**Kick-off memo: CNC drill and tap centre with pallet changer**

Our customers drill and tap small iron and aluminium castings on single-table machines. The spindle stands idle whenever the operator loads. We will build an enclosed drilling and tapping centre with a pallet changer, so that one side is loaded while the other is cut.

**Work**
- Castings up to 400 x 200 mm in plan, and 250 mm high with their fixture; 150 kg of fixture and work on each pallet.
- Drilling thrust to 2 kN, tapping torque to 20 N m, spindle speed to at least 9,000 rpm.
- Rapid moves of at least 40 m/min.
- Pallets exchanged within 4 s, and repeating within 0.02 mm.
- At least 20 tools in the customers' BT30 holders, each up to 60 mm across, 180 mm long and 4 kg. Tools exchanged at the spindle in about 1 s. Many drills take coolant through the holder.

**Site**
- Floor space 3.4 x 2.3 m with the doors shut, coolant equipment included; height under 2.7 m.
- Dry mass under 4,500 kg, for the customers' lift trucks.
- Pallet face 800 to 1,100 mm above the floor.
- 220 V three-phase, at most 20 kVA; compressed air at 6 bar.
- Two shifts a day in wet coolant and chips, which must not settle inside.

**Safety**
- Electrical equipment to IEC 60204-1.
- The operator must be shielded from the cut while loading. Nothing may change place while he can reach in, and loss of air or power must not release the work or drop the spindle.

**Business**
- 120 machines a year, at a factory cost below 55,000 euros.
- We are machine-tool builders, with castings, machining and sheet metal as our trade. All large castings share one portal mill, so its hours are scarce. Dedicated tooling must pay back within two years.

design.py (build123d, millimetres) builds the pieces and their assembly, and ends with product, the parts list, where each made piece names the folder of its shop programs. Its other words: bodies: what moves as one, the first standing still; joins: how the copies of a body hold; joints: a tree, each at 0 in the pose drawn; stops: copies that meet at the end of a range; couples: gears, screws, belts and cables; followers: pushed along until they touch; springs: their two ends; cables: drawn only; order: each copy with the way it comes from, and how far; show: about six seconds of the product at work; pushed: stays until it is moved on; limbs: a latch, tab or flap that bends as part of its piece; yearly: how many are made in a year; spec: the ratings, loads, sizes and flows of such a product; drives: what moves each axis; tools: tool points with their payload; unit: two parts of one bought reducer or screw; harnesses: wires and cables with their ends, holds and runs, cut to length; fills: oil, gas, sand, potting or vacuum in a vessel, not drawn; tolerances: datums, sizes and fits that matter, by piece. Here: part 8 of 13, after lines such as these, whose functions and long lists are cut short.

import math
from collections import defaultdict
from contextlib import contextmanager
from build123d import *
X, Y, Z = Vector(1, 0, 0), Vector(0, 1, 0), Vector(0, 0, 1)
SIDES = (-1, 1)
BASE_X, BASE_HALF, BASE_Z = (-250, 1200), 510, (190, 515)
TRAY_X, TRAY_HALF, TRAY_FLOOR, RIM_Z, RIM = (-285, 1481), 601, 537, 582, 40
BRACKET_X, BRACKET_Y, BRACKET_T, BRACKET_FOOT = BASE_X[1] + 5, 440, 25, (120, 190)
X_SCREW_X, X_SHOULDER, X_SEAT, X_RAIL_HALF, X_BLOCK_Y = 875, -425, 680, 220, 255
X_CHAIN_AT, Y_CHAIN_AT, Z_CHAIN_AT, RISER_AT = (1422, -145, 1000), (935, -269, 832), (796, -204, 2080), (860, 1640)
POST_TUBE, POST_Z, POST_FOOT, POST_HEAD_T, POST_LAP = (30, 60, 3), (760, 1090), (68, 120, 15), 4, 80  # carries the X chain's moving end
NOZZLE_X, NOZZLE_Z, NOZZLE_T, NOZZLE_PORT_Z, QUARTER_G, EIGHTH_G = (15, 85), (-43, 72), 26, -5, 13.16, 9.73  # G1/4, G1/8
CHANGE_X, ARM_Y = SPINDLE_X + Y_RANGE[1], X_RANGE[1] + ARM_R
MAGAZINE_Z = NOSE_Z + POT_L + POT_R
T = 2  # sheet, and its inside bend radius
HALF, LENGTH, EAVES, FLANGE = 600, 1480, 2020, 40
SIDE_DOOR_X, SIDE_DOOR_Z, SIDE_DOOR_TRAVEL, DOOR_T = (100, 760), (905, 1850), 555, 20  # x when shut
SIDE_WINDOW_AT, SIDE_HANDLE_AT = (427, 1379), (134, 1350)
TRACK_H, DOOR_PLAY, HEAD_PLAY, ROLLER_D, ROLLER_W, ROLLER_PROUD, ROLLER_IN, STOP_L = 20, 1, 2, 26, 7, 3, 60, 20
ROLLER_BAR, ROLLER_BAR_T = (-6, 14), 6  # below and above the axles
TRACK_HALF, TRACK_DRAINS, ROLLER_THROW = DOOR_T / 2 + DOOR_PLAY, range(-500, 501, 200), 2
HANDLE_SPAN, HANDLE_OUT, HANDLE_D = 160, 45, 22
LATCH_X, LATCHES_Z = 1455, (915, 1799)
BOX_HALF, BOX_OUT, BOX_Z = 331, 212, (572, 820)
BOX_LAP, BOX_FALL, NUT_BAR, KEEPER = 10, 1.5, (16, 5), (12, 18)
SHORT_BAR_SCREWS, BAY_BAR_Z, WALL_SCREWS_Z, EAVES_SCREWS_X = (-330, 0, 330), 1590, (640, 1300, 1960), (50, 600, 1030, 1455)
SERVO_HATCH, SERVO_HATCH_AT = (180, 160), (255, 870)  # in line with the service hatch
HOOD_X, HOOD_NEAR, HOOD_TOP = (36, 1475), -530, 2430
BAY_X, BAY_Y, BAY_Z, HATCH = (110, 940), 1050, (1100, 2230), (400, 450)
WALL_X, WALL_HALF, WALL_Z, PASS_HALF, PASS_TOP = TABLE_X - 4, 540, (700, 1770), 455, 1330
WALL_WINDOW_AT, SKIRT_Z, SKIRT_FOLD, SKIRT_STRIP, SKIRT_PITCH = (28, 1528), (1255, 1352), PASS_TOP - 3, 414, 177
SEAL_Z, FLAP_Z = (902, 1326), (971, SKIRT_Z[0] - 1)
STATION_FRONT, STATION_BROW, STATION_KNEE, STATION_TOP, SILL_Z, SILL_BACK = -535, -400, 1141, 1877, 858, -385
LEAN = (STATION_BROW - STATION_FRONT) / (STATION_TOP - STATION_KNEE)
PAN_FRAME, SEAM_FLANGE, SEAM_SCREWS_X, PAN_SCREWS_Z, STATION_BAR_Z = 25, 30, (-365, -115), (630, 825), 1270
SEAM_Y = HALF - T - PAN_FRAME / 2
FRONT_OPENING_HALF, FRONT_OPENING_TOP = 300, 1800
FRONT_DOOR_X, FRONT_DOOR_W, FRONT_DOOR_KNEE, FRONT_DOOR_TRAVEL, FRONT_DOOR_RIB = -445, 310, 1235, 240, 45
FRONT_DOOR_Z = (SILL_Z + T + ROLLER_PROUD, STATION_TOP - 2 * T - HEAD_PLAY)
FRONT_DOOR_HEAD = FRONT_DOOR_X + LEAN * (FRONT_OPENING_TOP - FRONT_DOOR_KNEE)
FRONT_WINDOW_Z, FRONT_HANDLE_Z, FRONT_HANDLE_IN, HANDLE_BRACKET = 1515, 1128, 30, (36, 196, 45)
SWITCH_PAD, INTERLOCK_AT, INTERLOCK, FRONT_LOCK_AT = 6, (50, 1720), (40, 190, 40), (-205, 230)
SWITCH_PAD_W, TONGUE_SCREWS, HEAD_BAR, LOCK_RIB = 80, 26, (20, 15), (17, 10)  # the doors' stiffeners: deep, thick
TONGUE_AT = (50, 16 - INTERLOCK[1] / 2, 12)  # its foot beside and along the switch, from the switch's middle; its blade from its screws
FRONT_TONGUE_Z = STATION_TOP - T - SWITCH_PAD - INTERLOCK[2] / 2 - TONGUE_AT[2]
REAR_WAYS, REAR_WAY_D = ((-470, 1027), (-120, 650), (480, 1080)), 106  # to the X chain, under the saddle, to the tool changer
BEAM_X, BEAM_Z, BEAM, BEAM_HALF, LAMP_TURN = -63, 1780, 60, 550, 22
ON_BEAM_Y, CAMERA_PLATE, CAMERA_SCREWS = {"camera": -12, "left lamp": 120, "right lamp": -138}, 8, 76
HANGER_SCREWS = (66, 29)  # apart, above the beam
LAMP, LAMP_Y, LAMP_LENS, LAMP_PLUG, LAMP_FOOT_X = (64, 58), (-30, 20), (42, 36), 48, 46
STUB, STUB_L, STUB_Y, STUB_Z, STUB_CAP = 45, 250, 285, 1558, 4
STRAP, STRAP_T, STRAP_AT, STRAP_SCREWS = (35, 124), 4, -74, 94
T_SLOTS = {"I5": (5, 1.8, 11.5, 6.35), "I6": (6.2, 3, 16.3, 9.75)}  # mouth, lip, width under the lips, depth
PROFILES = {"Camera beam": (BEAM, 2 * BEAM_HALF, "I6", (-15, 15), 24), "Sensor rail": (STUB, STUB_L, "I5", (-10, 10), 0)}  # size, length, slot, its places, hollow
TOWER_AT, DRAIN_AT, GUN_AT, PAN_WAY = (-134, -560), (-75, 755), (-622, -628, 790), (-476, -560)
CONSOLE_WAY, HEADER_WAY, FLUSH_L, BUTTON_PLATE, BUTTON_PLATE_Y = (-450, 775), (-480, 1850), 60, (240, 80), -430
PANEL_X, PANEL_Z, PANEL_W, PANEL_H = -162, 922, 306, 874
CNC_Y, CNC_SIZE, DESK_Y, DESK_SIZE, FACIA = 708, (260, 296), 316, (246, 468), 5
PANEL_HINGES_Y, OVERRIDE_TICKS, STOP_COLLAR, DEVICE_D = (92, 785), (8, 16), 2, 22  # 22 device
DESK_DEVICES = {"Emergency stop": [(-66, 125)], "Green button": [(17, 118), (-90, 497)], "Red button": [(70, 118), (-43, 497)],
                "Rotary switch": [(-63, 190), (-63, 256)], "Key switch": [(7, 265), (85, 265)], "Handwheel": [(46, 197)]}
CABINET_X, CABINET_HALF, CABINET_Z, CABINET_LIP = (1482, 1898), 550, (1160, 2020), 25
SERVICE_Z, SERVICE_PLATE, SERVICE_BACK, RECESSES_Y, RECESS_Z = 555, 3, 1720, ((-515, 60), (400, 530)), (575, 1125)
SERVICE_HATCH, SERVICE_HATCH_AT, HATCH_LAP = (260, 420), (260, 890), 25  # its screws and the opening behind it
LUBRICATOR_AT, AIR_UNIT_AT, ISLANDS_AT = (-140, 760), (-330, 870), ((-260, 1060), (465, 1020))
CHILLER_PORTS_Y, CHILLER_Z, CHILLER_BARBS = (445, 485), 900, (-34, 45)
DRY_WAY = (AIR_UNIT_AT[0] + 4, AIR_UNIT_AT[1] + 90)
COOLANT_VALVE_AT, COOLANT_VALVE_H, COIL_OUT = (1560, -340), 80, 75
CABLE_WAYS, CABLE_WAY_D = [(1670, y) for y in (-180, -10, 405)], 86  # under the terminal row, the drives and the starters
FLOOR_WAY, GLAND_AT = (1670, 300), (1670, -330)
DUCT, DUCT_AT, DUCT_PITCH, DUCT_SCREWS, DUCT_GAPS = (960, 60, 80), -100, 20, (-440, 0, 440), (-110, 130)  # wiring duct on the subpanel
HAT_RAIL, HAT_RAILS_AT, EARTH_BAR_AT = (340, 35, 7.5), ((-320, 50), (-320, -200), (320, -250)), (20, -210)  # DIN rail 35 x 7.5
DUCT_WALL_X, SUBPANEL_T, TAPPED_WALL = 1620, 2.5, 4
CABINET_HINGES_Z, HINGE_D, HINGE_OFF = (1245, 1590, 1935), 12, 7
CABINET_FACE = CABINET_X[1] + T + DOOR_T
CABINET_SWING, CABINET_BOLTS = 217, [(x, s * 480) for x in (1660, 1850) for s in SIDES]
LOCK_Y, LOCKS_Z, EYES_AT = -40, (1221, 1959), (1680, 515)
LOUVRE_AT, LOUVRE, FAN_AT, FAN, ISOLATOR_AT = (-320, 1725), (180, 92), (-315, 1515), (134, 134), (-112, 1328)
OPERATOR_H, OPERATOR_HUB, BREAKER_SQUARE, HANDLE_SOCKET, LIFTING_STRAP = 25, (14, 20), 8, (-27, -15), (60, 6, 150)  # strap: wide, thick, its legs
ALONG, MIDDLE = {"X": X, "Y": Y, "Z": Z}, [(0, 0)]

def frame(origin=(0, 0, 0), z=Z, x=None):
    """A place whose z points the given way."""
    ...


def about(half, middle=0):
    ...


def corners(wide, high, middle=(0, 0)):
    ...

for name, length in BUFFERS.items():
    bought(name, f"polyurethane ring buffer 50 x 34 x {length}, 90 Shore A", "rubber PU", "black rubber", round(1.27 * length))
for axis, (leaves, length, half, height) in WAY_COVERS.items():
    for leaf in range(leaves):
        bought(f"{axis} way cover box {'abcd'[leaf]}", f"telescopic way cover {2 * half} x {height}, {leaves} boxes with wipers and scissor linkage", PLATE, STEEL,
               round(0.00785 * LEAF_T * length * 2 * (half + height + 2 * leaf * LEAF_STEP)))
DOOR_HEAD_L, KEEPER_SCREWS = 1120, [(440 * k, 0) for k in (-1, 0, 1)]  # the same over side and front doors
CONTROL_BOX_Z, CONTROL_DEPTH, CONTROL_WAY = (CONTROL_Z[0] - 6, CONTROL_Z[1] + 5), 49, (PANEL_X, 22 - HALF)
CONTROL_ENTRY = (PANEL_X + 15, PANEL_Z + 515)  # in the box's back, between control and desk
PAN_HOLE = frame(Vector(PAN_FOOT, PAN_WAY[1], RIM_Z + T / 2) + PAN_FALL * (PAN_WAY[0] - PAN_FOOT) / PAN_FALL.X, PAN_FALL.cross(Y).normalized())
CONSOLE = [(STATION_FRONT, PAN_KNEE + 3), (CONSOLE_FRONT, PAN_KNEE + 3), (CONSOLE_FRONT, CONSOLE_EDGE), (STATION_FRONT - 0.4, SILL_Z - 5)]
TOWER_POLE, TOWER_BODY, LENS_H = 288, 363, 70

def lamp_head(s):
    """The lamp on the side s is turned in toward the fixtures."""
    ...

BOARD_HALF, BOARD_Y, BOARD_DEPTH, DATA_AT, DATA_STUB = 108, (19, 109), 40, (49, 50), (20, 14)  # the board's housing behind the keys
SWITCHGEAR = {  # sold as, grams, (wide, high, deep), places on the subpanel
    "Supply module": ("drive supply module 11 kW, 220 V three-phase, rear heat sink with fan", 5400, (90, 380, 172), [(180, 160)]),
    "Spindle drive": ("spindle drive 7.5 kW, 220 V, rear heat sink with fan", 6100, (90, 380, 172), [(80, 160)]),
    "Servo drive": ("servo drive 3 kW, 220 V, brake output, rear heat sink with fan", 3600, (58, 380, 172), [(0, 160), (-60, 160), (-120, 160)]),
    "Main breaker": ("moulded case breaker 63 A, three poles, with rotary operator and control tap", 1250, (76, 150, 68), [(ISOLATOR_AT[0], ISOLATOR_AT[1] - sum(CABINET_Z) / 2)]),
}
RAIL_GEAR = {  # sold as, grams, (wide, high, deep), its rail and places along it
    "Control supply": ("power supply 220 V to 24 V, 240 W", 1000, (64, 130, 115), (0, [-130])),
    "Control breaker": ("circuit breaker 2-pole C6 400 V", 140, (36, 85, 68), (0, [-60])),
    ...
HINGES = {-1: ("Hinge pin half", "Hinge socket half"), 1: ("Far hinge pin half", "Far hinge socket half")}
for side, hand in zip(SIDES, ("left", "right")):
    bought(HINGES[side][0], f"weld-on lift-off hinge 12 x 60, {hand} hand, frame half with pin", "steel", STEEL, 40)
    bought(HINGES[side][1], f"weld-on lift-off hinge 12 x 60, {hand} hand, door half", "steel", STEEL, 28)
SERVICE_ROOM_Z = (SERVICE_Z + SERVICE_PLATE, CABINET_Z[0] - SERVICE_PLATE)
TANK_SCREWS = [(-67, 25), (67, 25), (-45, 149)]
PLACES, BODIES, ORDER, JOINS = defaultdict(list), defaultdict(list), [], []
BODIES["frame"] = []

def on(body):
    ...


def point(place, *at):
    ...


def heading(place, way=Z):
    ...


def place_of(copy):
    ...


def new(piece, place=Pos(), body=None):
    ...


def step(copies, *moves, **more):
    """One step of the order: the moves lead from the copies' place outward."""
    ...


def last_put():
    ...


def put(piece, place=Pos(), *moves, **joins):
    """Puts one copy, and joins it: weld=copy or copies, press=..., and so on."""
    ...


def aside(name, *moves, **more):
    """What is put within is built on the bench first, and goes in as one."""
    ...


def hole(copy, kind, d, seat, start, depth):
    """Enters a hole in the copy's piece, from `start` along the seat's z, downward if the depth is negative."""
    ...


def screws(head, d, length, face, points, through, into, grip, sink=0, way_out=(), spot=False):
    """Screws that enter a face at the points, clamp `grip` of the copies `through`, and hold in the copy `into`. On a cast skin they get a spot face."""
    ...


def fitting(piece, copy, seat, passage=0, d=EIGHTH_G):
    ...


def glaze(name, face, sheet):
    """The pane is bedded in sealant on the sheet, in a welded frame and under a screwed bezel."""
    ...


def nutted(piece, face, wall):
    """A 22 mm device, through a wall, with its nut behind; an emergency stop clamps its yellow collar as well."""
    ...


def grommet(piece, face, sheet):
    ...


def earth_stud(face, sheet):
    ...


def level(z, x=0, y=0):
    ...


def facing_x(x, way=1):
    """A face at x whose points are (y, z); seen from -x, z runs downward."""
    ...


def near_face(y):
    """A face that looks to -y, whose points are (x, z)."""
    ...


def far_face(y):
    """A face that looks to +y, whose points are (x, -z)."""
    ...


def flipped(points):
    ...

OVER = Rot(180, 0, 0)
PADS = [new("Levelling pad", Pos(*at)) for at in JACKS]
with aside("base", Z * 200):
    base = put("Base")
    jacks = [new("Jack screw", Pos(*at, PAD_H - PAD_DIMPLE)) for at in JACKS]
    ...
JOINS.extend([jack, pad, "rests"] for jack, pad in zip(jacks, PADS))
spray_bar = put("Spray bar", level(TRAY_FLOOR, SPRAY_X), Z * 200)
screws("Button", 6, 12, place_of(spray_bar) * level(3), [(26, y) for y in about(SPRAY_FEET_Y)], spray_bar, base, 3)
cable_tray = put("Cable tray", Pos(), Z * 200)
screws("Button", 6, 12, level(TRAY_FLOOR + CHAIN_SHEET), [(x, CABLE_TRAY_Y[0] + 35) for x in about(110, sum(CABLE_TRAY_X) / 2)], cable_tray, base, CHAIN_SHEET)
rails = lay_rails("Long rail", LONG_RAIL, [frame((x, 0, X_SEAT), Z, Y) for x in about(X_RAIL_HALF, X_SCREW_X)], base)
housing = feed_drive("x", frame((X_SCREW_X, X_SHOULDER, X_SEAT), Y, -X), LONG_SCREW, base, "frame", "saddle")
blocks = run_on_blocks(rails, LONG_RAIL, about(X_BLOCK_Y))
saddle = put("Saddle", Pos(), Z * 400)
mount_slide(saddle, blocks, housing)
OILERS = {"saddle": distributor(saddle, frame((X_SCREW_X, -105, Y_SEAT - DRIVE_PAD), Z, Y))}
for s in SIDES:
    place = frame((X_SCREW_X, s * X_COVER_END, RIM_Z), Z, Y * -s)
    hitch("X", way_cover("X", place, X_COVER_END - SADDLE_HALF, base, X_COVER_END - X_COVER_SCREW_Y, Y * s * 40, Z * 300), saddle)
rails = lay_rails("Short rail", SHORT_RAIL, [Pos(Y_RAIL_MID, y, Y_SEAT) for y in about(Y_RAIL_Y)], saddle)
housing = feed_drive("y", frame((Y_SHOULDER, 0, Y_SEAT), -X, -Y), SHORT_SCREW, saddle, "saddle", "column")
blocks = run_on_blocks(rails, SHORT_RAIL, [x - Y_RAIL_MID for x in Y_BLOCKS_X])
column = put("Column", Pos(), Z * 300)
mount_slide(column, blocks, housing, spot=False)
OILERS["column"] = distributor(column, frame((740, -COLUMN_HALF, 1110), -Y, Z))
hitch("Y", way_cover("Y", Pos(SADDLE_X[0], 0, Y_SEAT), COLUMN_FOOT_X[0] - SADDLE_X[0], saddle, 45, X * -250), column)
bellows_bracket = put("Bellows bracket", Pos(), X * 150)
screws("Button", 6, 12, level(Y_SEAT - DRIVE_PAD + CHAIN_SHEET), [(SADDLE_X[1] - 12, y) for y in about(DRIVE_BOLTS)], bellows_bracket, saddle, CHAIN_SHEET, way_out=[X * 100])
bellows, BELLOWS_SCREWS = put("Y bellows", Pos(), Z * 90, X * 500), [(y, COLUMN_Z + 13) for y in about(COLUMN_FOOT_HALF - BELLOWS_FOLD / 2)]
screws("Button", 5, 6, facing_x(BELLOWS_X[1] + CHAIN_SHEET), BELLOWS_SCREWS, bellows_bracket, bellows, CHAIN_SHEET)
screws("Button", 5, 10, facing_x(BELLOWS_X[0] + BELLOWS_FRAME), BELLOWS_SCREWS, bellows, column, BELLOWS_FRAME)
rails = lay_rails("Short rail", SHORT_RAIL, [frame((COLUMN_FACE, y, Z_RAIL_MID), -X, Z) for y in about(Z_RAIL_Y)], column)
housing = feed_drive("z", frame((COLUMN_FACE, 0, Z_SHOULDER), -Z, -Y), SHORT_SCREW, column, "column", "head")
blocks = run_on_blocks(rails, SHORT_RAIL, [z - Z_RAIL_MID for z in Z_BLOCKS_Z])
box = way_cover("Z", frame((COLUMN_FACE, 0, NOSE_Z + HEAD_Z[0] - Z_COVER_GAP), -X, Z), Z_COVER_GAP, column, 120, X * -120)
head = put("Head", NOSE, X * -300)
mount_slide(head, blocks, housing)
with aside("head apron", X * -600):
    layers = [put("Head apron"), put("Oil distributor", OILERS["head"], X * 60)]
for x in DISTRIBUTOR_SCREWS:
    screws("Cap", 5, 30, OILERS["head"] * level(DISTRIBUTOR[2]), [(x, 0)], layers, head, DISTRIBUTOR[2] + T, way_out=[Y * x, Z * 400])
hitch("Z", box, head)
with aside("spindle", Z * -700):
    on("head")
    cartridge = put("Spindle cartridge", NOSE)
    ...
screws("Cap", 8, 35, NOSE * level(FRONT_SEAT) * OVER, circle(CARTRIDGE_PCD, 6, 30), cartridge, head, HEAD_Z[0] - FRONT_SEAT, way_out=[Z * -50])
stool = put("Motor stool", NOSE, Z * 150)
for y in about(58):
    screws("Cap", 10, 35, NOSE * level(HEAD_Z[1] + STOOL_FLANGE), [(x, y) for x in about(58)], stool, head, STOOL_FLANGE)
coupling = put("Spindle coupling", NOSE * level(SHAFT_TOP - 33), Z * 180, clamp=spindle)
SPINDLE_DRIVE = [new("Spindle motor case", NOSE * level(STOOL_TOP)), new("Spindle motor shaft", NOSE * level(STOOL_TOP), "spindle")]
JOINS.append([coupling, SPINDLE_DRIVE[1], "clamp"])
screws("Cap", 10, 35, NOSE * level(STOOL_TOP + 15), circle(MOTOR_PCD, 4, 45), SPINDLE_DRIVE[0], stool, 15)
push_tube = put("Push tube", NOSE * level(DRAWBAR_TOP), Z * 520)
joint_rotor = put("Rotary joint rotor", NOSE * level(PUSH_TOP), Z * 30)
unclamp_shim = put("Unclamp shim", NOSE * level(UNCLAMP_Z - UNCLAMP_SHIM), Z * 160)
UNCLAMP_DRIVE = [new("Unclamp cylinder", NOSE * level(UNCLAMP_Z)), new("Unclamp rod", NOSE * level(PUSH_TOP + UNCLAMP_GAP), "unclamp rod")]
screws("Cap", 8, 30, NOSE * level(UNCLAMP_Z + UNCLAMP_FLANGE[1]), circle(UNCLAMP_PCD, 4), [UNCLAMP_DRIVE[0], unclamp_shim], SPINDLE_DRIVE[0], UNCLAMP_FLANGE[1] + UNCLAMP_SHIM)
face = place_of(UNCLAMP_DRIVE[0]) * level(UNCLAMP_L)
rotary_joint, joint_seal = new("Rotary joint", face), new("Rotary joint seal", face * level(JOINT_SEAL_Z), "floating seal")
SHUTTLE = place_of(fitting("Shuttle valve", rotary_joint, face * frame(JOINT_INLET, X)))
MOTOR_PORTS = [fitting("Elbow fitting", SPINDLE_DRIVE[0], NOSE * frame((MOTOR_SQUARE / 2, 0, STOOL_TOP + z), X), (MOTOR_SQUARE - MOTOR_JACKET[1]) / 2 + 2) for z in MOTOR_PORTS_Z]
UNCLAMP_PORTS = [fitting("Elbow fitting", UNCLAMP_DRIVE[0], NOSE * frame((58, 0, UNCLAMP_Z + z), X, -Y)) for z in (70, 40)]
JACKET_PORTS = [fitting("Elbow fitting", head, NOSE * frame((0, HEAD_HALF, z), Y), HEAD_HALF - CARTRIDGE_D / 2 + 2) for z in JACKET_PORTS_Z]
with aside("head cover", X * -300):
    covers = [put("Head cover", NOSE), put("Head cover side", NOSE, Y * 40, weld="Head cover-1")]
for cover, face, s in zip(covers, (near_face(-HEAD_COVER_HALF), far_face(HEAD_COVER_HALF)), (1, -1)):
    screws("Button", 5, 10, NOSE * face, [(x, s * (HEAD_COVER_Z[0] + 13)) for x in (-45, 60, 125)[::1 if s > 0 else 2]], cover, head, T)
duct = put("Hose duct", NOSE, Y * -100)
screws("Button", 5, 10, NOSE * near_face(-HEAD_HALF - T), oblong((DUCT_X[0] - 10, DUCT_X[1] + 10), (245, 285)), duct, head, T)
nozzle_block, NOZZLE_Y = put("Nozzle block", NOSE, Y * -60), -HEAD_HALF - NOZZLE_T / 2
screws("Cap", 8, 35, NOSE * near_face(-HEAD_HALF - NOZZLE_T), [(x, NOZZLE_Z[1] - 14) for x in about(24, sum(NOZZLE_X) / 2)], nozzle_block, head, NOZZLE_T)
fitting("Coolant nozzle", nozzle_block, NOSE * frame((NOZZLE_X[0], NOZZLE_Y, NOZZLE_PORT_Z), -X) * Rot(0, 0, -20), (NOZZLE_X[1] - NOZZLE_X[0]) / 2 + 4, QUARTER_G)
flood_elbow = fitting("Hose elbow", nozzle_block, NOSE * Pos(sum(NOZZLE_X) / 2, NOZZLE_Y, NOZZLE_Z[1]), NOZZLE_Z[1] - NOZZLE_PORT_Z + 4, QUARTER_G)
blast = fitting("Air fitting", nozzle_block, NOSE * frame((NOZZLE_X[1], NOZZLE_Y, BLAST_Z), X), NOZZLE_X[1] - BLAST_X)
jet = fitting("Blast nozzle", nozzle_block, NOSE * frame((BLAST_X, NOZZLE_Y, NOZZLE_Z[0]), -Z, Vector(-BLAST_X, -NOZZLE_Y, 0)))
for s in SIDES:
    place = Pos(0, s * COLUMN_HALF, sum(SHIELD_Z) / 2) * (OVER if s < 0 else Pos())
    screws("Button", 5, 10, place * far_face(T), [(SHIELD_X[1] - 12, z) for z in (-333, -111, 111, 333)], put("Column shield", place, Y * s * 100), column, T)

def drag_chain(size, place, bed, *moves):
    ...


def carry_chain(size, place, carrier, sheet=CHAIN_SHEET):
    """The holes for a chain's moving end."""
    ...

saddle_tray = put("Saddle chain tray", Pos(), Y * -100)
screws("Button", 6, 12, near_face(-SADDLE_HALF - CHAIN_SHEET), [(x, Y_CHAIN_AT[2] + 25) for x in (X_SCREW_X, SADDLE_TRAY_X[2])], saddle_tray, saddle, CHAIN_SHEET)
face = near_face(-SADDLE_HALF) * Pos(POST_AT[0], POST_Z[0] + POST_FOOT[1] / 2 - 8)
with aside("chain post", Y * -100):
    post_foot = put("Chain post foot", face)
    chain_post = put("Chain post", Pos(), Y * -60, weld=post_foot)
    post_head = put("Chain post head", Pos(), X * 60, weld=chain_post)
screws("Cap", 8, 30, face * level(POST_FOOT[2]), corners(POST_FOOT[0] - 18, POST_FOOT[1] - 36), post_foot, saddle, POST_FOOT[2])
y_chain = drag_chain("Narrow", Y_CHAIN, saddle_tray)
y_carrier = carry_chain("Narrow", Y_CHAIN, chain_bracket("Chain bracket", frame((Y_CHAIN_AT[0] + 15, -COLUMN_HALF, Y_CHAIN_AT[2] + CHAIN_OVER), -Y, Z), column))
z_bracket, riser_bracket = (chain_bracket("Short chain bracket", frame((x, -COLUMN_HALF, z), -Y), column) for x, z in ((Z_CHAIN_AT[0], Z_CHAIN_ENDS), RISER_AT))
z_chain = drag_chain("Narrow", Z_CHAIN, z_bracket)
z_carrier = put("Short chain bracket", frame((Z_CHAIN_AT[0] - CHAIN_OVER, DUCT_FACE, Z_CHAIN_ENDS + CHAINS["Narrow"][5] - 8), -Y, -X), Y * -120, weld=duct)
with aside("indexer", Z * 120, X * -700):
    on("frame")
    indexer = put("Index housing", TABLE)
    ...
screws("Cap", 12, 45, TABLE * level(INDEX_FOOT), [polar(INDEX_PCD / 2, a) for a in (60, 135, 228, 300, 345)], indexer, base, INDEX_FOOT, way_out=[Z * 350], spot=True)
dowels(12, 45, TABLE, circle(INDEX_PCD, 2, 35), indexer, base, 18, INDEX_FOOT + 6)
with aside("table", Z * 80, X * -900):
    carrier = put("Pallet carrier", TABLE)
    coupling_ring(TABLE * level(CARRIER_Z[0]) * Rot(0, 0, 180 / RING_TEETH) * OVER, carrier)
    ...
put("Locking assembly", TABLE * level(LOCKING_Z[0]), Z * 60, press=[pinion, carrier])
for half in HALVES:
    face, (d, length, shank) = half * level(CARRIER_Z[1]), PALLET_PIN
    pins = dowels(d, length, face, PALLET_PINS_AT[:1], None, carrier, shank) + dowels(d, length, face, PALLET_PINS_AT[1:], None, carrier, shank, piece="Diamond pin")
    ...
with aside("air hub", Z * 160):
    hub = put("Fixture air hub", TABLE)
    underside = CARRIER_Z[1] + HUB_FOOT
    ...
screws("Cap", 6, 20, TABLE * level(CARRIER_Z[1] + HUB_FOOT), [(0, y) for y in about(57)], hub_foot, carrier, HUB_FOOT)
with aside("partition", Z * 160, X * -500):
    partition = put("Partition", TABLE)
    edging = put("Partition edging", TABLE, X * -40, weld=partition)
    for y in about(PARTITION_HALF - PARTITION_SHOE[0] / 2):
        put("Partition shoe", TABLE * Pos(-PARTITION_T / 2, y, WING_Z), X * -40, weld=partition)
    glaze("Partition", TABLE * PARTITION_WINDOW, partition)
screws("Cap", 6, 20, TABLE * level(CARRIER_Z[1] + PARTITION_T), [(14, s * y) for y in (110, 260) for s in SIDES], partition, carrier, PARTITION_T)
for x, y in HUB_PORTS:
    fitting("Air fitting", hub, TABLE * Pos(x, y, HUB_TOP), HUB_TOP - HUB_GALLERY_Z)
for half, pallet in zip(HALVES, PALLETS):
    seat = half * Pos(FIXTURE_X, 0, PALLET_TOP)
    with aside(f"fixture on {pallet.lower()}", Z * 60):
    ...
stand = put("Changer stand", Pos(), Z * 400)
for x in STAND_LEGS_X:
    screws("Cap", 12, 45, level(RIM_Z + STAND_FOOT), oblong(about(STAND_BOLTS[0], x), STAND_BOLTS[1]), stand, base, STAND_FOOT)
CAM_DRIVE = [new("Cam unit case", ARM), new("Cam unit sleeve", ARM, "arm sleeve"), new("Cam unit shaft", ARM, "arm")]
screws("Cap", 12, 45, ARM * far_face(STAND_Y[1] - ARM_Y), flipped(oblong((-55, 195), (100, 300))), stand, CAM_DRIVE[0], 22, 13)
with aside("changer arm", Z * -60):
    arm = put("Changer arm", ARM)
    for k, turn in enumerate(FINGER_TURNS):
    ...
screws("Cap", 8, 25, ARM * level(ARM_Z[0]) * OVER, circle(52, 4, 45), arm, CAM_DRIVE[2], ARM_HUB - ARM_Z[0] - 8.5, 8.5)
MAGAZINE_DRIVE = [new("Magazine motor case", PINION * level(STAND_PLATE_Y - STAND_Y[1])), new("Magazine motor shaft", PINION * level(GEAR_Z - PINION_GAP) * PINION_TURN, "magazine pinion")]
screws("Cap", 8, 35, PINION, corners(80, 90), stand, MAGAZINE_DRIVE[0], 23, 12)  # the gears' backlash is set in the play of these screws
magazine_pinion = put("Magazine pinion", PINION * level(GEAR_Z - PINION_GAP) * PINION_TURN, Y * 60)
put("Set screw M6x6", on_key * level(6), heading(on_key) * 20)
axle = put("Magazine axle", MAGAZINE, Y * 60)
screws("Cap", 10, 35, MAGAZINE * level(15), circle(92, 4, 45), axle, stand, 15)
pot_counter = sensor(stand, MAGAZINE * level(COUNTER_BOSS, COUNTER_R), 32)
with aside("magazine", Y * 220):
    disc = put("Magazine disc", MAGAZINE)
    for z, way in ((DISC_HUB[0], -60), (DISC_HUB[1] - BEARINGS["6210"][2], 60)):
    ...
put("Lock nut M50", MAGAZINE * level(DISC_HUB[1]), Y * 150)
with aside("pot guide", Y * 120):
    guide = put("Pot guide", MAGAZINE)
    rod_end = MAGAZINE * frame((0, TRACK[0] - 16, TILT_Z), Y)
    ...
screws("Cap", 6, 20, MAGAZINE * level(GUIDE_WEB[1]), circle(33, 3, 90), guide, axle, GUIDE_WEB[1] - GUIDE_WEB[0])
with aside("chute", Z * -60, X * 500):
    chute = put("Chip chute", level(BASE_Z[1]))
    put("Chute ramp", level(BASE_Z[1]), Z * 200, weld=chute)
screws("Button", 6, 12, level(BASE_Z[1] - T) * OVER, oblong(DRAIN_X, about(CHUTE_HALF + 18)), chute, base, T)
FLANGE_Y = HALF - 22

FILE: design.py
SIDE_DOOR_Y = 2 * T + DOOR_PLAY - HALF
SIDE_WINDOW = frame((SIDE_WINDOW_AT[0], SIDE_DOOR_Y + T, SIDE_WINDOW_AT[1]), Y)
SIDE_ROLLERS_X = (SIDE_DOOR_X[0] + ROLLER_IN, SIDE_DOOR_X[1] - ROLLER_IN)
SIDE_TRACK = SIDE_DOOR_X[1] - SIDE_DOOR_X[0] + SIDE_DOOR_TRAVEL + 2 * STOP_L
OPENED = Pos(SIDE_DOOR_TRAVEL, 0, 0)


def rollers(piece, face, axles, door):
    """Two rollers on a bar that is welded into the foot of a door."""
    bar = put(piece, face, heading(face) * 40, weld=door)
    for x in about((axles[1] - axles[0]) / 2):
        seat = face * level(ROLLER_BAR_T, x)
        hole(bar, "tap", 5, seat * Pos(ROLLER_THROW, 0), 0, -ROLLER_BAR_T)
        put("Door roller", seat, heading(face) * 40)


def handle(face, sheet, way_out=()):
    grip = put("Door handle", face, heading(face) * 60)
    screws("Button", 6, 12, face * level(-T) * OVER, [(0, y) for y in about(HANDLE_SPAN / 2)], sheet, grip, T, way_out=way_out)


def guard_lock(face, sheet):
    pad = put("Interlock pad", face, heading(face) * 60, weld=sheet)
    lock = put("Door interlock", face * level(SWITCH_PAD), heading(face) * 60)
    screws("Cap", 5, 30, place_of(lock) * level(INTERLOCK[2]), [(0, y) for y in (-50, 50)], lock, pad, 25, 15)
    return lock


def interlock_tongue(face, seats, *sheets):
    tongue = put("Interlock tongue", face, heading(face) * 30)
    for y, seat in zip(about(TONGUE_SCREWS / 2), seats):
        screws("Cap", 4, 12, face * level(3), [(0, y)], [tongue, *sheets], seat, 3 + T * len(sheets))


# Every guard is bedded in sealant on the base's rim, and the seams and bend reliefs between the guards are sealed.
BOX_WALLS = [Pos(X_SCREW_X, 0) * Rot(0, 0, turn) * Pos(0, -HALF) for turn in (0, 180)]
EAVES_SCREWS_Y, BAY_SCREWS_X = 14 - HALF, (BAY_X[0] - 16, BAY_X[1] + 16)
with aside("near side", Y * -400):
    near = put("Near side panel")
    nut_frames = [put("Box nut frame", BOX_WALLS[0], Y * 60, weld=near)]
    eaves_bar = put("Eaves nut bar", level(EAVES - T, 0, EAVES_SCREWS_Y) * OVER, Y * 60, weld=near)
    track_at = Pos((sum(SIDE_DOOR_X) + SIDE_DOOR_TRAVEL) / 2, SIDE_DOOR_Y + DOOR_T / 2)
    track = put("Side door track", track_at * level(SIDE_DOOR_Z[0] - ROLLER_PROUD - T), Y * 60, weld=near)
    door_head = put("Door head", track_at * level(SIDE_DOOR_Z[1] + HEAD_PLAY + T), Y * 60, weld=near)
    interlock = guard_lock(frame((INTERLOCK_AT[0], T - HALF, INTERLOCK_AT[1]), Y), near)
    SIDE_STOPS = [put("Door stop", place_of(track) * Pos(x, 0, T), Z * 40, glue=track) for x in about((SIDE_TRACK - STOP_L) / 2)]
    on("side door")
    with aside("side door", Z * 30, Y * 100, turn={"at": (0, SIDE_DOOR_Y + DOOR_T, SIDE_DOOR_Z[0]), "axis": -X, "angle": 3}):  # stood in its track, and tilted upright
        side_door = put("Side door", OPENED)
        rollers("Side roller bar", OPENED * frame((sum(SIDE_DOOR_X) / 2, SIDE_DOOR_Y + T, SIDE_DOOR_Z[0] + ROLLER_D / 2 - ROLLER_PROUD), Y, -X), SIDE_ROLLERS_X, side_door)
        glaze("Side door", OPENED * SIDE_WINDOW, side_door)
        face = OPENED * frame((SIDE_DOOR_X[0], T - HALF + SWITCH_PAD + INTERLOCK[2] / 2 - TONGUE_AT[2], INTERLOCK_AT[1] - TONGUE_AT[1]), -X)
        ribs = [put("Side door lock rib", OPENED * level(point(face, 0, y, 0).Z, 0, SIDE_DOOR_Y + T), Y * 40, weld=side_door) for y in about(TONGUE_SCREWS / 2)]
        interlock_tongue(face, ribs, side_door)
    handle(OPENED * frame((SIDE_HANDLE_AT[0], SIDE_DOOR_Y, SIDE_HANDLE_AT[1]), -Y), side_door)
    on("frame")
    face = place_of(door_head) * Pos(0, TRACK_HALF + KEEPER[0] / 2)
    screws("Button", 5, 10, face, KEEPER_SCREWS, door_head, put("Door keeper", face * level(-T), Y * 60), T)
    for z in LATCHES_Z:
        face = frame((LATCH_X, -HALF, z), -Y)
        screws("Button", 4, 8, face * level(4), [(0, y) for y in about(27)], put("Panel latch", face, Y * -40), near, 4)
screws("Button", 6, 12, level(RIM_Z + T), [(x, -FLANGE_Y) for x in (110, 490, 1340)], near, base, T, way_out=[Y * 60])
with aside("rear wall", Y * 1300):
    rear = put("Rear wall")
    wall_bars = [put("Wall nut bar", frame((LENGTH - 2 * T, y, 0), -X, Z), X * -40, weld=rear) for y in about(FLANGE_Y)]
    wall_tray = put("Wall chain tray", Pos(), X * -100, weld=rear)
    hatch_frame = put("Servo hatch frame", facing_x(LENGTH - T) * Pos(*SERVO_HATCH_AT), X * 40, weld=rear)
    chain_entry, low_entry, changer_entry = (grommet("Wall grommet", frame((LENGTH - T, *at), X), rear) for at in REAR_WAYS)
face = place_of(hatch_frame) * level(NUT_BAR[1])
screws("Button", 5, 6, face * level(T), [(y, 0) for y in about((SERVO_HATCH[0] + NUT_BAR[0]) / 2)], put("Servo hatch", face, X * 40), hatch_frame, T)
with aside("far side", Y * 600):
    far = put("Far side panel")
    nut_frames.append(put("Box nut frame", BOX_WALLS[1], Y * -60, weld=far))
    bay_bars = [put("Short nut bar", frame((x, HALF - T, BAY_BAR_Z), -Y, Z), Y * -60, weld=far) for x in BAY_SCREWS_X]
screws("Button", 6, 12, level(RIM_Z + T), [(x, FLANGE_Y) for x in (110, 290, 1430)], far, base, T)
X_CHAIN = frame(X_CHAIN_AT, Z, Y)
x_chain, CHAINS_ON = drag_chain("Wide", X_CHAIN, wall_tray, Y * 110, Z * 1020), last_put()
carry_chain("Wide", X_CHAIN, post_head, POST_HEAD_T)
for panel, y, bar in zip((near, far), about(FLANGE_Y), wall_bars):
    screws("Button", 5, 10, facing_x(LENGTH), [(y, z) for z in WALL_SCREWS_Z], [panel, rear], bar, 2 * T)
for wall, panel, nut_frame in zip(BOX_WALLS, (near, far), nut_frames):
    with aside(f"side box on {panel.lower()}", heading(wall, Y) * -300):
        box = put("Side box", wall)
        ends = [put("Side box end", wall * Pos(s * (BOX_HALF - T), 0, sum(BOX_Z) / 2) * Rot(0, 90 - 90 * s, 0), heading(wall, X) * s * 60, weld=box) for s in SIDES]
        put("Side box floor", wall * Pos(0, BOX_LAP, BOX_Z[0]) * Rot(-BOX_FALL, 0, 0), heading(wall, Y) * 250, weld=[box, *ends])
    screws("Button", 5, 10, wall * near_face(-T), [(x, BOX_Z[1] + 24) for x in about(BOX_HALF - 12)], [box, panel], nut_frame, 2 * T)
    for end in ends:
        screws("Button", 5, 10, place_of(end) * near_face(-T), [(13, z) for z in about(38)], [end, panel], nut_frame, 2 * T)

WALL_WINDOW = frame((WALL_X + T, *WALL_WINDOW_AT), X)
with aside("bulkhead", Z * 1400):
    bulkhead = put("Bulkhead")
    glaze("Bulkhead", WALL_WINDOW, bulkhead)
    SKIRTS = {}
    for s, name in zip(SIDES, ("right skirt", "left skirt")):
        half = Pos(WALL_X - T / 2, 0) * Rot(0, 0, 90 - 90 * s)
        face = frame((WALL_X - T, s * (SKIRT_STRIP / 2 + 1), SKIRT_Z[1] - 10), -X)
        SKIRTS[name] = put("Skirt", half, X * -40)
        screws("Button", 5, 10, face * level(T), [(SKIRT_PITCH * k, 0) for k in (-1, 0, 1)], [SKIRTS[name], put("Skirt strip", face, X * -40)], bulkhead, 2 * T)
        face = frame((WALL_X - T, s * (PASS_HALF + 12), sum(SEAL_Z) / 2), -X)
        layers = [put("Side seal", half, X * -40), put("Seal strip", face, X * -40)]
        screws("Button", 5, 10, face * level(T), [(0, z) for z in (-196, 0, 196)], layers, bulkhead, 2 * T)
        wall, layers, packing = facing_x(WALL_X, -1) * Pos(s * (STUB_Y + STUB_L / 2), -STUB_Z), [bulkhead], STRAP_T * (s > 0)
        if packing:  # the left rail lies on a strap
            layers.append(put("Rail strap", wall, X * -40))
            screws("Button", 6, 12, wall * level(STRAP_T), [(STRAP_AT, z) for z in about(STRAP_SCREWS / 2)], layers[1], bulkhead, STRAP_T)
        rail = put("Sensor rail", Pos(point(wall, 0, 0, packing + STUB / 2)), X * -80)
        screws("Cap", 6, 20, wall * level(-T) * OVER, [(y, 0) for y in about(70)], layers, rail, T + packing)
        face = place_of(rail) * frame((0, -s * STUB_L / 2, 0), Y * -s)
        screws("Button", 6, 12, face * level(STUB_CAP), MIDDLE, put("Rail end cap", face, Y * -s * 20), rail, STUB_CAP)
with aside("header", Z * 300):
    header = put("Front header")
    header_entry = grommet("Box grommet", frame((2 * T, *HEADER_WAY), X), header)
    WORK_LAMP = Pos(WALL_X - 24, 0, WALL_Z[1] + T)
    screws("Button", 5, 10, WORK_LAMP * level(4), [(13, y) for y in about(260)], put("Work lamp", WORK_LAMP, X * 80), header, 4, way_out=[X * 80])

# ---- Loading station
LEAN_NORMAL = Vector(1, 0, -LEAN).normalized()
FRONT_WINDOW = frame(Vector(FRONT_DOOR_X + T / 2 + LEAN * (FRONT_WINDOW_Z - FRONT_DOOR_KNEE), 0, FRONT_WINDOW_Z) + LEAN_NORMAL * T / 2, LEAN_NORMAL)
FRONT_ROLLERS_Y = about(FRONT_DOOR_W / 2 - ROLLER_IN)
FRONT_TRACK = 2 * (FRONT_DOOR_W + FRONT_DOOR_TRAVEL) + STOP_L
slope = [Vector(x, 0, z) for x, z in CONSOLE[2:]]
CONSOLE_TOP = frame((slope[0] + slope[1]) / 2, (slope[1] - slope[0]).cross(Y).normalized()) * level(T / 2)
CONSOLE_BUTTONS = {"Emergency stop": -500, "Green button": -420, "Red button": -360}
with aside("front pan", X * -500):
    pan = put("Front pan")
    console = put("Console", Pos(), X * -100, weld=pan)
    console_ends = [put("Console end", Pos(0, s * (HALF - T / 2)), Y * s * 60, weld=console) for s in SIDES]
    gun_holder = put("Gun holder", Pos(*GUN_AT), Y * -60, weld=console_ends[0])
    pan_frames = []
    for s, hand in zip(SIDES, ("Near", "Far")):
        side = put(f"{hand} pan side", Pos(0, s * (HALF - T / 2)), Y * s * 60, weld=pan)
        pan_frames.append(put("Pan frame", Pos(0, s * SEAM_Y), Y * -s * 60, weld=side))
    track = put("Front door track", frame((FRONT_DOOR_X + DOOR_T / 2, 0, SILL_Z), Z, Y), Z * 60, weld=pan)
    FRONT_STOPS = [put("Door stop", place_of(track) * Pos(y, 0, T), Z * 40, glue=track) for y in about((FRONT_TRACK - STOP_L) / 2)]
    SHUT_STOP = put("Door stop", place_of(track) * level(T), Z * 40, glue=track)
    console_entry = grommet("Box grommet", frame((STATION_FRONT + T, *CONSOLE_WAY), X), pan)
    pan_entry = grommet("Box grommet", PAN_HOLE * level(T / 2), pan)
    flush = frame((DRAIN_AT[0], -HALF, DRAIN_AT[1]), -Y)
    put("Flush elbow", flush, Y * -60)
    flush_nozzle = put("Flush nozzle", flush * level(-T) * OVER * Rot(0, 0, -45), Y * 40)
screws("Button", 6, 12, level(RIM_Z + T), [(TRAY_X[0] + RIM / 2, y) for y in about(220)], pan, base, T, way_out=[Vector(-100, 0, 100)])
for s, panel, pan_frame in zip(SIDES, (near, far), pan_frames):
    for z, layers in zip(PAN_SCREWS_Z, ([panel], [bulkhead, panel])):
        screws("Button", 6, 12, facing_x(T * len(layers)), [(s * SEAM_Y, z)], layers, pan_frame, T * len(layers), way_out=(X * 75, Y * -s * 60))
with aside("button plate", heading(CONSOLE_TOP) * 100):
    button_plate = put("Button plate", CONSOLE_TOP)
    CONSOLE_DEVICES, BUTTONS_ON = [nutted(piece, CONSOLE_TOP * level(T, y), T) for piece, y in CONSOLE_BUTTONS.items()], last_put()
screws("Button", 5, 10, CONSOLE_TOP * level(T), [(y, 0) for y in about(BUTTON_PLATE[0] / 2 - 10, BUTTON_PLATE_Y)], button_plate, console, T)
FRONT_DOORS = []
for s, body in zip(SIDES, ("right front door", "left front door")):
    on(body)
    middle = Pos(0, s * FRONT_DOOR_W / 2)
    with aside(body, Z * 40, X * -200):
        door = put("Front door", middle)
        ribs = [put("Front door rib", middle * Pos(0, edge * (FRONT_DOOR_W - T) / 2), X * 80, weld=door) for edge in SIDES]
        glaze("Front door", middle * FRONT_WINDOW, door)
        face = frame((FRONT_DOOR_X - HANDLE_BRACKET[2], s * FRONT_HANDLE_IN, FRONT_HANDLE_Z), -X, Y * s)
        with aside(f"handle of the {body}", X * -60):
            bracket = put("Handle bracket", face)
            handle(face, bracket, [Y * s * 40])
        screws("Button", 5, 6, face * level(T - HANDLE_BRACKET[2]), [(0, y) for y in about(HANDLE_SPAN / 2)], bracket, door, T, way_out=[Y * s * 40])
        rollers("Front roller bar", middle * frame((FRONT_DOOR_X + T, 0, FRONT_DOOR_Z[0] + ROLLER_D / 2 - ROLLER_PROUD), X), FRONT_ROLLERS_Y, door)
        face = frame((FRONT_LOCK_AT[0] + TONGUE_AT[1], s * (FRONT_LOCK_AT[1] + TONGUE_AT[0]), FRONT_TONGUE_Z), Y * -s, Z)
        tab = put("Tongue tab", middle * level(FRONT_TONGUE_Z) * Rot(90 + 90 * s, 0, 0), X * 60, weld=[door, *ribs])
        interlock_tongue(face, (tab, tab))
    FRONT_DOORS.append(door)
on("frame")
with aside("station", Z * 1100, aside={copy: Y * s * 40 for s, body in zip(SIDES, ("right front door", "left front door")) for copy in BODIES[body]}):  # with the doors ajar
    shell = put("Station shell")
    sides = [put(piece, Pos(), Y * s * 100, weld=shell) for s, piece in zip(SIDES, ("Near station side", "Far station side"))]
    for y in about(FRONT_OPENING_HALF + T / 2):
        put("Door jamb", Pos(0, y), X * 100, weld=shell)
    front_head = put("Door head", frame((FRONT_DOOR_HEAD + DOOR_T / 2, 0, STATION_TOP - T), Z, -Y), Z * -30, X * 150)  # screwed, so that it can be shimmed or taken off
    face = place_of(front_head) * level(T, 0, TRACK_HALF + KEEPER[0] / 2)
    screws("Button", 5, 12, face, KEEPER_SCREWS, [shell, front_head], put("Door keeper", face * level(-2 * T), Z * -30, X * 150), 2 * T)
    station_bars = [put("Short nut bar", frame((-T, y, STATION_BAR_Z), -X, Z), X * -10, Y * -math.copysign(80, y), weld=side) for y, side in zip(about(FLANGE_Y), sides)]
    control_box = put("Control box", Pos(), Y * 100, weld=sides[0])
    FRONT_LOCKS = [guard_lock(frame((FRONT_LOCK_AT[0], y, STATION_TOP - T), -Z, Y), shell) for y in about(FRONT_LOCK_AT[1])]
    hangers = [put("Beam bracket", Pos(BEAM_X, s * (HALF - T), BEAM_Z + BEAM / 2) * Rot(0, 0, 90 + 90 * s), Y * -s * 60) for s in SIDES]
    for hanger, side in zip(hangers, sides):
        screws("Button", 5, 10, place_of(hanger) * near_face(-T), [(x, HANGER_SCREWS[1]) for x in about(HANGER_SCREWS[0] / 2)], side, hanger, T)
    trunk_entry = grommet("Box grommet", frame((*CONTROL_WAY, CONTROL_BOX_Z[0]), -Z), control_box)
    station_entry = grommet("Box grommet", far_face(CONTROL_DEPTH - HALF) * Pos(CONTROL_ENTRY[0], -CONTROL_ENTRY[1]), control_box)
    with aside("camera beam", X * 250):
        beam, ON_BEAM = put("Camera beam", Pos(BEAM_X, 0, BEAM_Z)), [frame((BEAM_X - BEAM / 2, y, BEAM_Z), -X, -Y) for y in ON_BEAM_Y.values()]
        lip = T_SLOTS["I6"][1]
        slot_nuts = {z: put("Slot nut", ON_BEAM[0] * level(-lip, 0, z), Y * -(BEAM_HALF + 50)) for z in PROFILES["Camera beam"][3]}
        camera = put("Camera", ON_BEAM[0], X * -60)
        for z, slot_nut in slot_nuts.items():
            screws("Cap", 5, 16, place_of(camera) * level(CAMERA_PLATE), [(x, z) for x in about(CAMERA_SCREWS / 2)], camera, slot_nut, CAMERA_PLATE + lip)
        LAMP_PLUGS = []
        for s, piece, face in zip(SIDES, ("Left lamp mount", "Right lamp mount"), ON_BEAM[1:]):
            mount, aimed = new(piece, face), face * lamp_head(s)
            LAMP_PLUGS.append(aimed * frame((s * LAMP[0] / 2, 0, 0), X * s))
            step([mount, new("Camera lamp", aimed), new("Lamp lens", aimed), new("Lamp plug", LAMP_PLUGS[-1])], X * -60)
            screws("Cap", 5, 16, face * level(4), [(x, 0) for x in about(20, s * LAMP_FOOT_X)], mount, beam, 4, way_out=[Z * -60])
    for hanger in hangers:
        screws("Cap", 6, 20, place_of(hanger) * level(3), [(0, 62), (0, 88)], hanger, beam, 3)
for side, bar, pan_frame, panel, s in zip(sides, station_bars, pan_frames, (near, far), SIDES):
    for x in SEAM_SCREWS_X:  # passed in under the bulkhead
        screws("Button", 6, 12, level(SILL_Z + T), [(x, s * SEAM_Y)], side, pan_frame, T, way_out=[Y * -s * 90, X * (-60 - x), Z * -183, X * 210])
    screws("Button", 5, 12, facing_x(2 * T), [(s * FLANGE_Y, STATION_BAR_Z + z) for z in SHORT_BAR_SCREWS], [bulkhead, panel, side], bar, 3 * T, way_out=(X * 75, Y * -s * 60))
    screws("Button", 5, 10, facing_x(0, -1), [(s * FLANGE_Y, -z) for z in (1905, 1985)], panel, header, T)
tower = Pos(*TOWER_AT, STATION_TOP)
stem = new("Tower stem", tower)
step([stem, new("Tower body", tower)] + [new(f"{colour} lens", tower * level(TOWER_BODY + k * LENS_H)) for k, colour in enumerate(("Green", "Amber", "Red"))], Z * 60)
screws("Button", 4, 8, tower * level(4), [(0, y) for y in about(26)], stem, shell, 4)
put("Wash gun", Pos(*GUN_AT), Z * 100, rests=gun_holder)

# ---- Operator's panel
PANEL = frame((PANEL_X, -HALF - DOOR_T, PANEL_Z), -Y)

with aside("operator's panel", Y * -120):
    case = put("Panel case", PANEL)
    for y in PANEL_HINGES_Y:
        put("Panel hinge", PANEL * Pos(PANEL_W / 2, y, -DOOR_T), X * 40, weld=[case, sides[0]])
    for parts, y, size in ((("CNC unit", "CNC screen", "CNC keys"), CNC_Y, CNC_SIZE), (("Operator desk", "Desk keys"), DESK_Y, DESK_SIZE)):
        unit = [new(piece, PANEL * Pos(0, y)) for piece in parts]
        step(unit, Y * -100)
        screws("Button", 4, 8, PANEL * Pos(0, y, FACIA), corners(size[0] - 12, size[1] - 12), unit[0], case, FACIA)
    JOINS.append(["CNC screen-1", "CNC unit-1", "glue"])
    ON_DESK = {piece: [nutted(piece, PANEL * Pos(*at, FACIA), FACIA) for at in places] for piece, places in DESK_DEVICES.items()}
    socket = put("Data socket", PANEL * Pos(*DATA_AT), Y * -40)
    screws("Button", 4, 8, place_of(socket) * level(-T) * OVER, [(x, 0) for x in about(32)], case, socket, T)
screws("Cap", 5, 30, PANEL, [(12 - PANEL_W / 2, y) for y in (12, PANEL_H - 12)], case, sides[0], DOOR_T)

# ---- Hood and magazine bay
with aside("hood", Z * 500):
    hood = put("Hood")
    for x, s in ((HOOD_X[0], -1), (HOOD_X[1] - T, 1)):
        put("Hood end", Pos(x, 0), X * s * 60, weld=hood)
    hood_nuts = [(x, 20 - EAVES) for x in (52, 1030, 1420)]
    for at in hood_nuts:
        put("Weld nut", far_face(HALF - 2 * T) * Pos(*at) * OVER, Y * -20, weld=hood)
screws("Button", 5, 10, level(EAVES + T), [(x, EAVES_SCREWS_Y) for x in EAVES_SCREWS_X], [hood, near], eaves_bar, 2 * T)
screws("Button", 6, 12, far_face(HALF), hood_nuts, [far, hood], None, 2 * T)
with aside("magazine bay", Y * 500):
    bay = put("Magazine bay")
    for z, s in ((BAY_Z[0], -1), (BAY_Z[1] - T, 1)):
        put("Bay plate", level(z), Z * s * 60, weld=bay)
    face = frame((CHANGE_X, BAY_Y, MAGAZINE_Z - 150), Y)
    screws("Button", 5, 10, face * level(T), corners(HATCH[0] + 24, HATCH[1] + 24), put("Bay hatch", face, Y * 40), bay, T)
for x, bar in zip(BAY_SCREWS_X, bay_bars):
    screws("Button", 5, 10, far_face(HALF + T), [(x, -BAY_BAR_Z - z) for z in SHORT_BAR_SCREWS], [bay, far], bar, 2 * T)

# ---- Service housing and cabinet
LOCK_REACH = CABINET_FACE - CABINET_X[1] + T
brackets = []
for y in about(BRACKET_Y):
    seat = facing_x(BRACKET_X) * Pos(y, BASE_Z[1] - 5 - BRACKET_FOOT[1] / 2)
    with aside(f"cabinet bracket {len(brackets) + 1}", X * 400):
        foot = put("Bracket foot", seat)
        brackets.append(put("Cabinet bracket", Pos(0, y), X * 40, weld=foot))
    screws("Cap", 12, 45, seat * level(BRACKET_T), corners(80, 140), foot, base, BRACKET_T)
frame_earth = earth_stud(seat * level(BRACKET_T, -40) * Rot(0, 0, 90), foot)
with aside("service housing", Z * 20, X * 500):
    service = put("Service housing")
    floor = put("Service floor", level(SERVICE_Z), Z * -60, weld=service)
    back = put("Service back", Pos(), Z * 650, weld=service)
    dividers = [put("Service divider", Pos(0, y), Z * 650, weld=back) for y in (RECESSES_Y[0][1], RECESSES_Y[1][0] - T)]
    with aside("service roof", Z * 60):
        roof = put("Service roof", level(SERVICE_ROOM_Z[1]), weld=service)
        for at in CABINET_BOLTS:
            put("Weld nut", level(SERVICE_ROOM_Z[1], *at) * OVER, Z * -20, weld=roof)
    floor_entry = grommet("Floor grommet", level(SERVICE_ROOM_Z[0], *FLOOR_WAY), floor)
    GLAND = level(SERVICE_Z, *GLAND_AT) * OVER
    hole(floor, "clear", 40.4, GLAND, 0, -SERVICE_PLATE)
    gland = put("Mains gland", GLAND, Z * -40)
    put("Gland nut", level(SERVICE_ROOM_Z[0], *GLAND_AT), Z * 20)
    COOLANT_VALVE = level(SERVICE_ROOM_Z[0], *COOLANT_VALVE_AT)
    hole(floor, "clear", 30, COOLANT_VALVE, 0, -SERVICE_PLATE)
    screws("Button", 5, 10, COOLANT_VALVE * level(4), [(x, 0) for x in about(28)], put("Coolant valve", COOLANT_VALVE, Z * 60, X * -150), floor, 4, way_out=[Z * 80, X * -150])
    wall = facing_x(SERVICE_BACK + T)
    CHILLER_PORTS = [place_of(nutted("Chiller coupling", wall * Pos(y, CHILLER_Z), TAPPED_WALL)) for y in CHILLER_PORTS_Y]
    with aside("lubricator", X * 250):
        lubricator = put("Lubricator", wall * Pos(*LUBRICATOR_AT))
        screws("Cap", 5, 30, place_of(lubricator) * far_face(178), flipped(TANK_SCREWS), lubricator, put("Lubricator tank", place_of(lubricator), Z * -60), 20, 8)
    screws("Button", 5, 10, place_of(lubricator) * level(3), [(x, 200) for x in about(90)], lubricator, back, 3)
    with aside("air service unit", X * 250):
        air_unit = put("Air service unit", wall * Pos(*AIR_UNIT_AT))
        fitting("Air inlet", air_unit, place_of(air_unit) * frame((-62, 0, 70), -X), 62, QUARTER_G)
        air_outlet = fitting("Elbow fitting", air_unit, place_of(air_unit) * frame((62, 0, 70), X), 64)
        dry_outlet = fitting("Air fitting", air_unit, place_of(air_unit) * frame((DRY_WAY[0] - AIR_UNIT_AT[0], 22, 70), Y), 22)
    for s in SIDES:
        screws("Button", 5, 10, place_of(air_unit) * level(3), [(0, s * 38)], air_unit, back, 3, way_out=[Z * s * 20, X * 200])
    ISLANDS = [put("Valve island", wall * Pos(*at), X * 250) for at in ISLANDS_AT]
    for island in ISLANDS:
        screws("Cap", 5, 30, place_of(island) * level(25), [(0, y) for y in about(56)], island, back, 25)
    ISLAND_INLETS = [fitting("Air fitting", island, place_of(island) * frame((16, -65, 12), -Y), 20) for island in ISLANDS]
for bracket, y in zip(brackets, about(BRACKET_Y)):
    screws("Cap", 10, 20, level(SERVICE_Z + SERVICE_PLATE), [(x, y) for x in (1760, 1840)], floor, bracket, SERVICE_PLATE, way_out=[Z * 40])
face = facing_x(CABINET_X[1]) * Pos(*SERVICE_HATCH_AT)
screws("Button", 5, 10, face * level(T), corners(*[size - HATCH_LAP for size in SERVICE_HATCH]), put("Service hatch", face, X * 40), service, T)


def hinge_axis(s, z):
    return Pos(CABINET_X[1] + T / 2, s * (CABINET_HALF + HINGE_OFF), z)


CABINET_DOORS = []
with aside("cabinet", Z * 20, X * 500):
    cabinet = put("Cabinet shell")
    cabinet_floor = put("Cabinet floor", Pos(), Z * -60, weld=cabinet)
    duct_wall = put("Duct wall", Pos(), Z * 900, weld=cabinet)
    strap = put("Lifting strap", Pos(), Z * 200, weld=cabinet)
    put("Cabinet roof", Pos(), Z * 60, weld=[cabinet, strap])
    for s in SIDES:
        for z in CABINET_HINGES_Z:
            put(HINGES[s][0], hinge_axis(s, z), Y * s * 40, weld=cabinet)
    for y in about(EYES_AT[1]):
        put("Eye bolt", Pos(EYES_AT[0], y, CABINET_Z[1]), Z * 40)
        put("Nut M12", Pos(EYES_AT[0], y, CABINET_Z[1] - T - LIFTING_STRAP[1]) * OVER, Z * -30)
    wall = frame((DUCT_WALL_X + T, 0, sum(CABINET_Z) / 2), X)
    subpanel = put("Subpanel", wall, X * 350)
    SUBPANEL = wall * level(SUBPANEL_T)
    screws("Button", 5, 10, SUBPANEL, corners(960, 744), subpanel, duct_wall, SUBPANEL_T)
    for piece, (_, _, size, places) in SWITCHGEAR.items():
        for at in places:
            screws("Button", 5, 10, SUBPANEL * Pos(*at, 3), [(0, y) for y in about(size[1] / 2 - 9)], put(piece, SUBPANEL * Pos(*at), X * 350), subpanel, 3)
            for y in about(size[1] / 2 - 9):
                hole(duct_wall, "clear", 8, wall * Pos(at[0], at[1] + y), 0, -TAPPED_WALL)
    breaker_shaft = new("Breaker shaft", facing_x(CABINET_FACE) * Pos(*ISOLATOR_AT), "breaker shaft")
    step([breaker_shaft], X * 350)

    def on_subpanel(piece, at, points, grip, length, head="Button"):
        copy = put(piece, SUBPANEL * Pos(*at), X * 350)
        for screw in screws(head, 5, length, place_of(copy) * level(grip), [(x, 0) for x in points], copy, subpanel, grip):
            hole(duct_wall, "clear", 8, place_of(screw), -grip - SUBPANEL_T, -TAPPED_WALL)
        return copy

    hat_rails = [on_subpanel("DIN rail", at, about(HAT_RAIL[0] / 2 - 20), 1, 6) for at in HAT_RAILS_AT]
    for piece, (_, _, _, (k, places)) in RAIL_GEAR.items():
        for x in places:
            put(piece, place_of(hat_rails[k]) * level(HAT_RAIL[2], x), X * 350, snap=hat_rails[k])
    terminal_row = put("Terminal row", place_of(hat_rails[1]) * level(HAT_RAIL[2], -20), X * 350, snap=hat_rails[1])
    earth_bar = on_subpanel("Earth bar", EARTH_BAR_AT, about(72), 12, 16, "Cap")
    wiring_duct = on_subpanel("Wiring duct", (0, DUCT_AT), DUCT_SCREWS, 2, 10)
    GEAR_ON = last_put()
    for x in DUCT_SCREWS[::2]:
        hole(wiring_duct, "clear", 7, place_of(wiring_duct) * Pos(x, 0), 0, 2)  # the outer holes leave room for its length to stray
screws("Button", 6, 12, level(CABINET_Z[0] + T), CABINET_BOLTS, [cabinet_floor, roof], None, T + SERVICE_PLATE, way_out=[Z * 40])
field_entry, drive_entry, starter_entry = (grommet("Floor grommet", level(CABINET_Z[0], *at) * Rot(0, 0, turn), roof) for at, turn in zip(CABLE_WAYS, (0, 0, 140)))
CABINET_ON = last_put()
put("Duct cover", place_of(wiring_duct) * level(DUCT[2]), X * 250, snap=wiring_duct)
DOOR_EARTHS, DOOR_RIMS = [], []
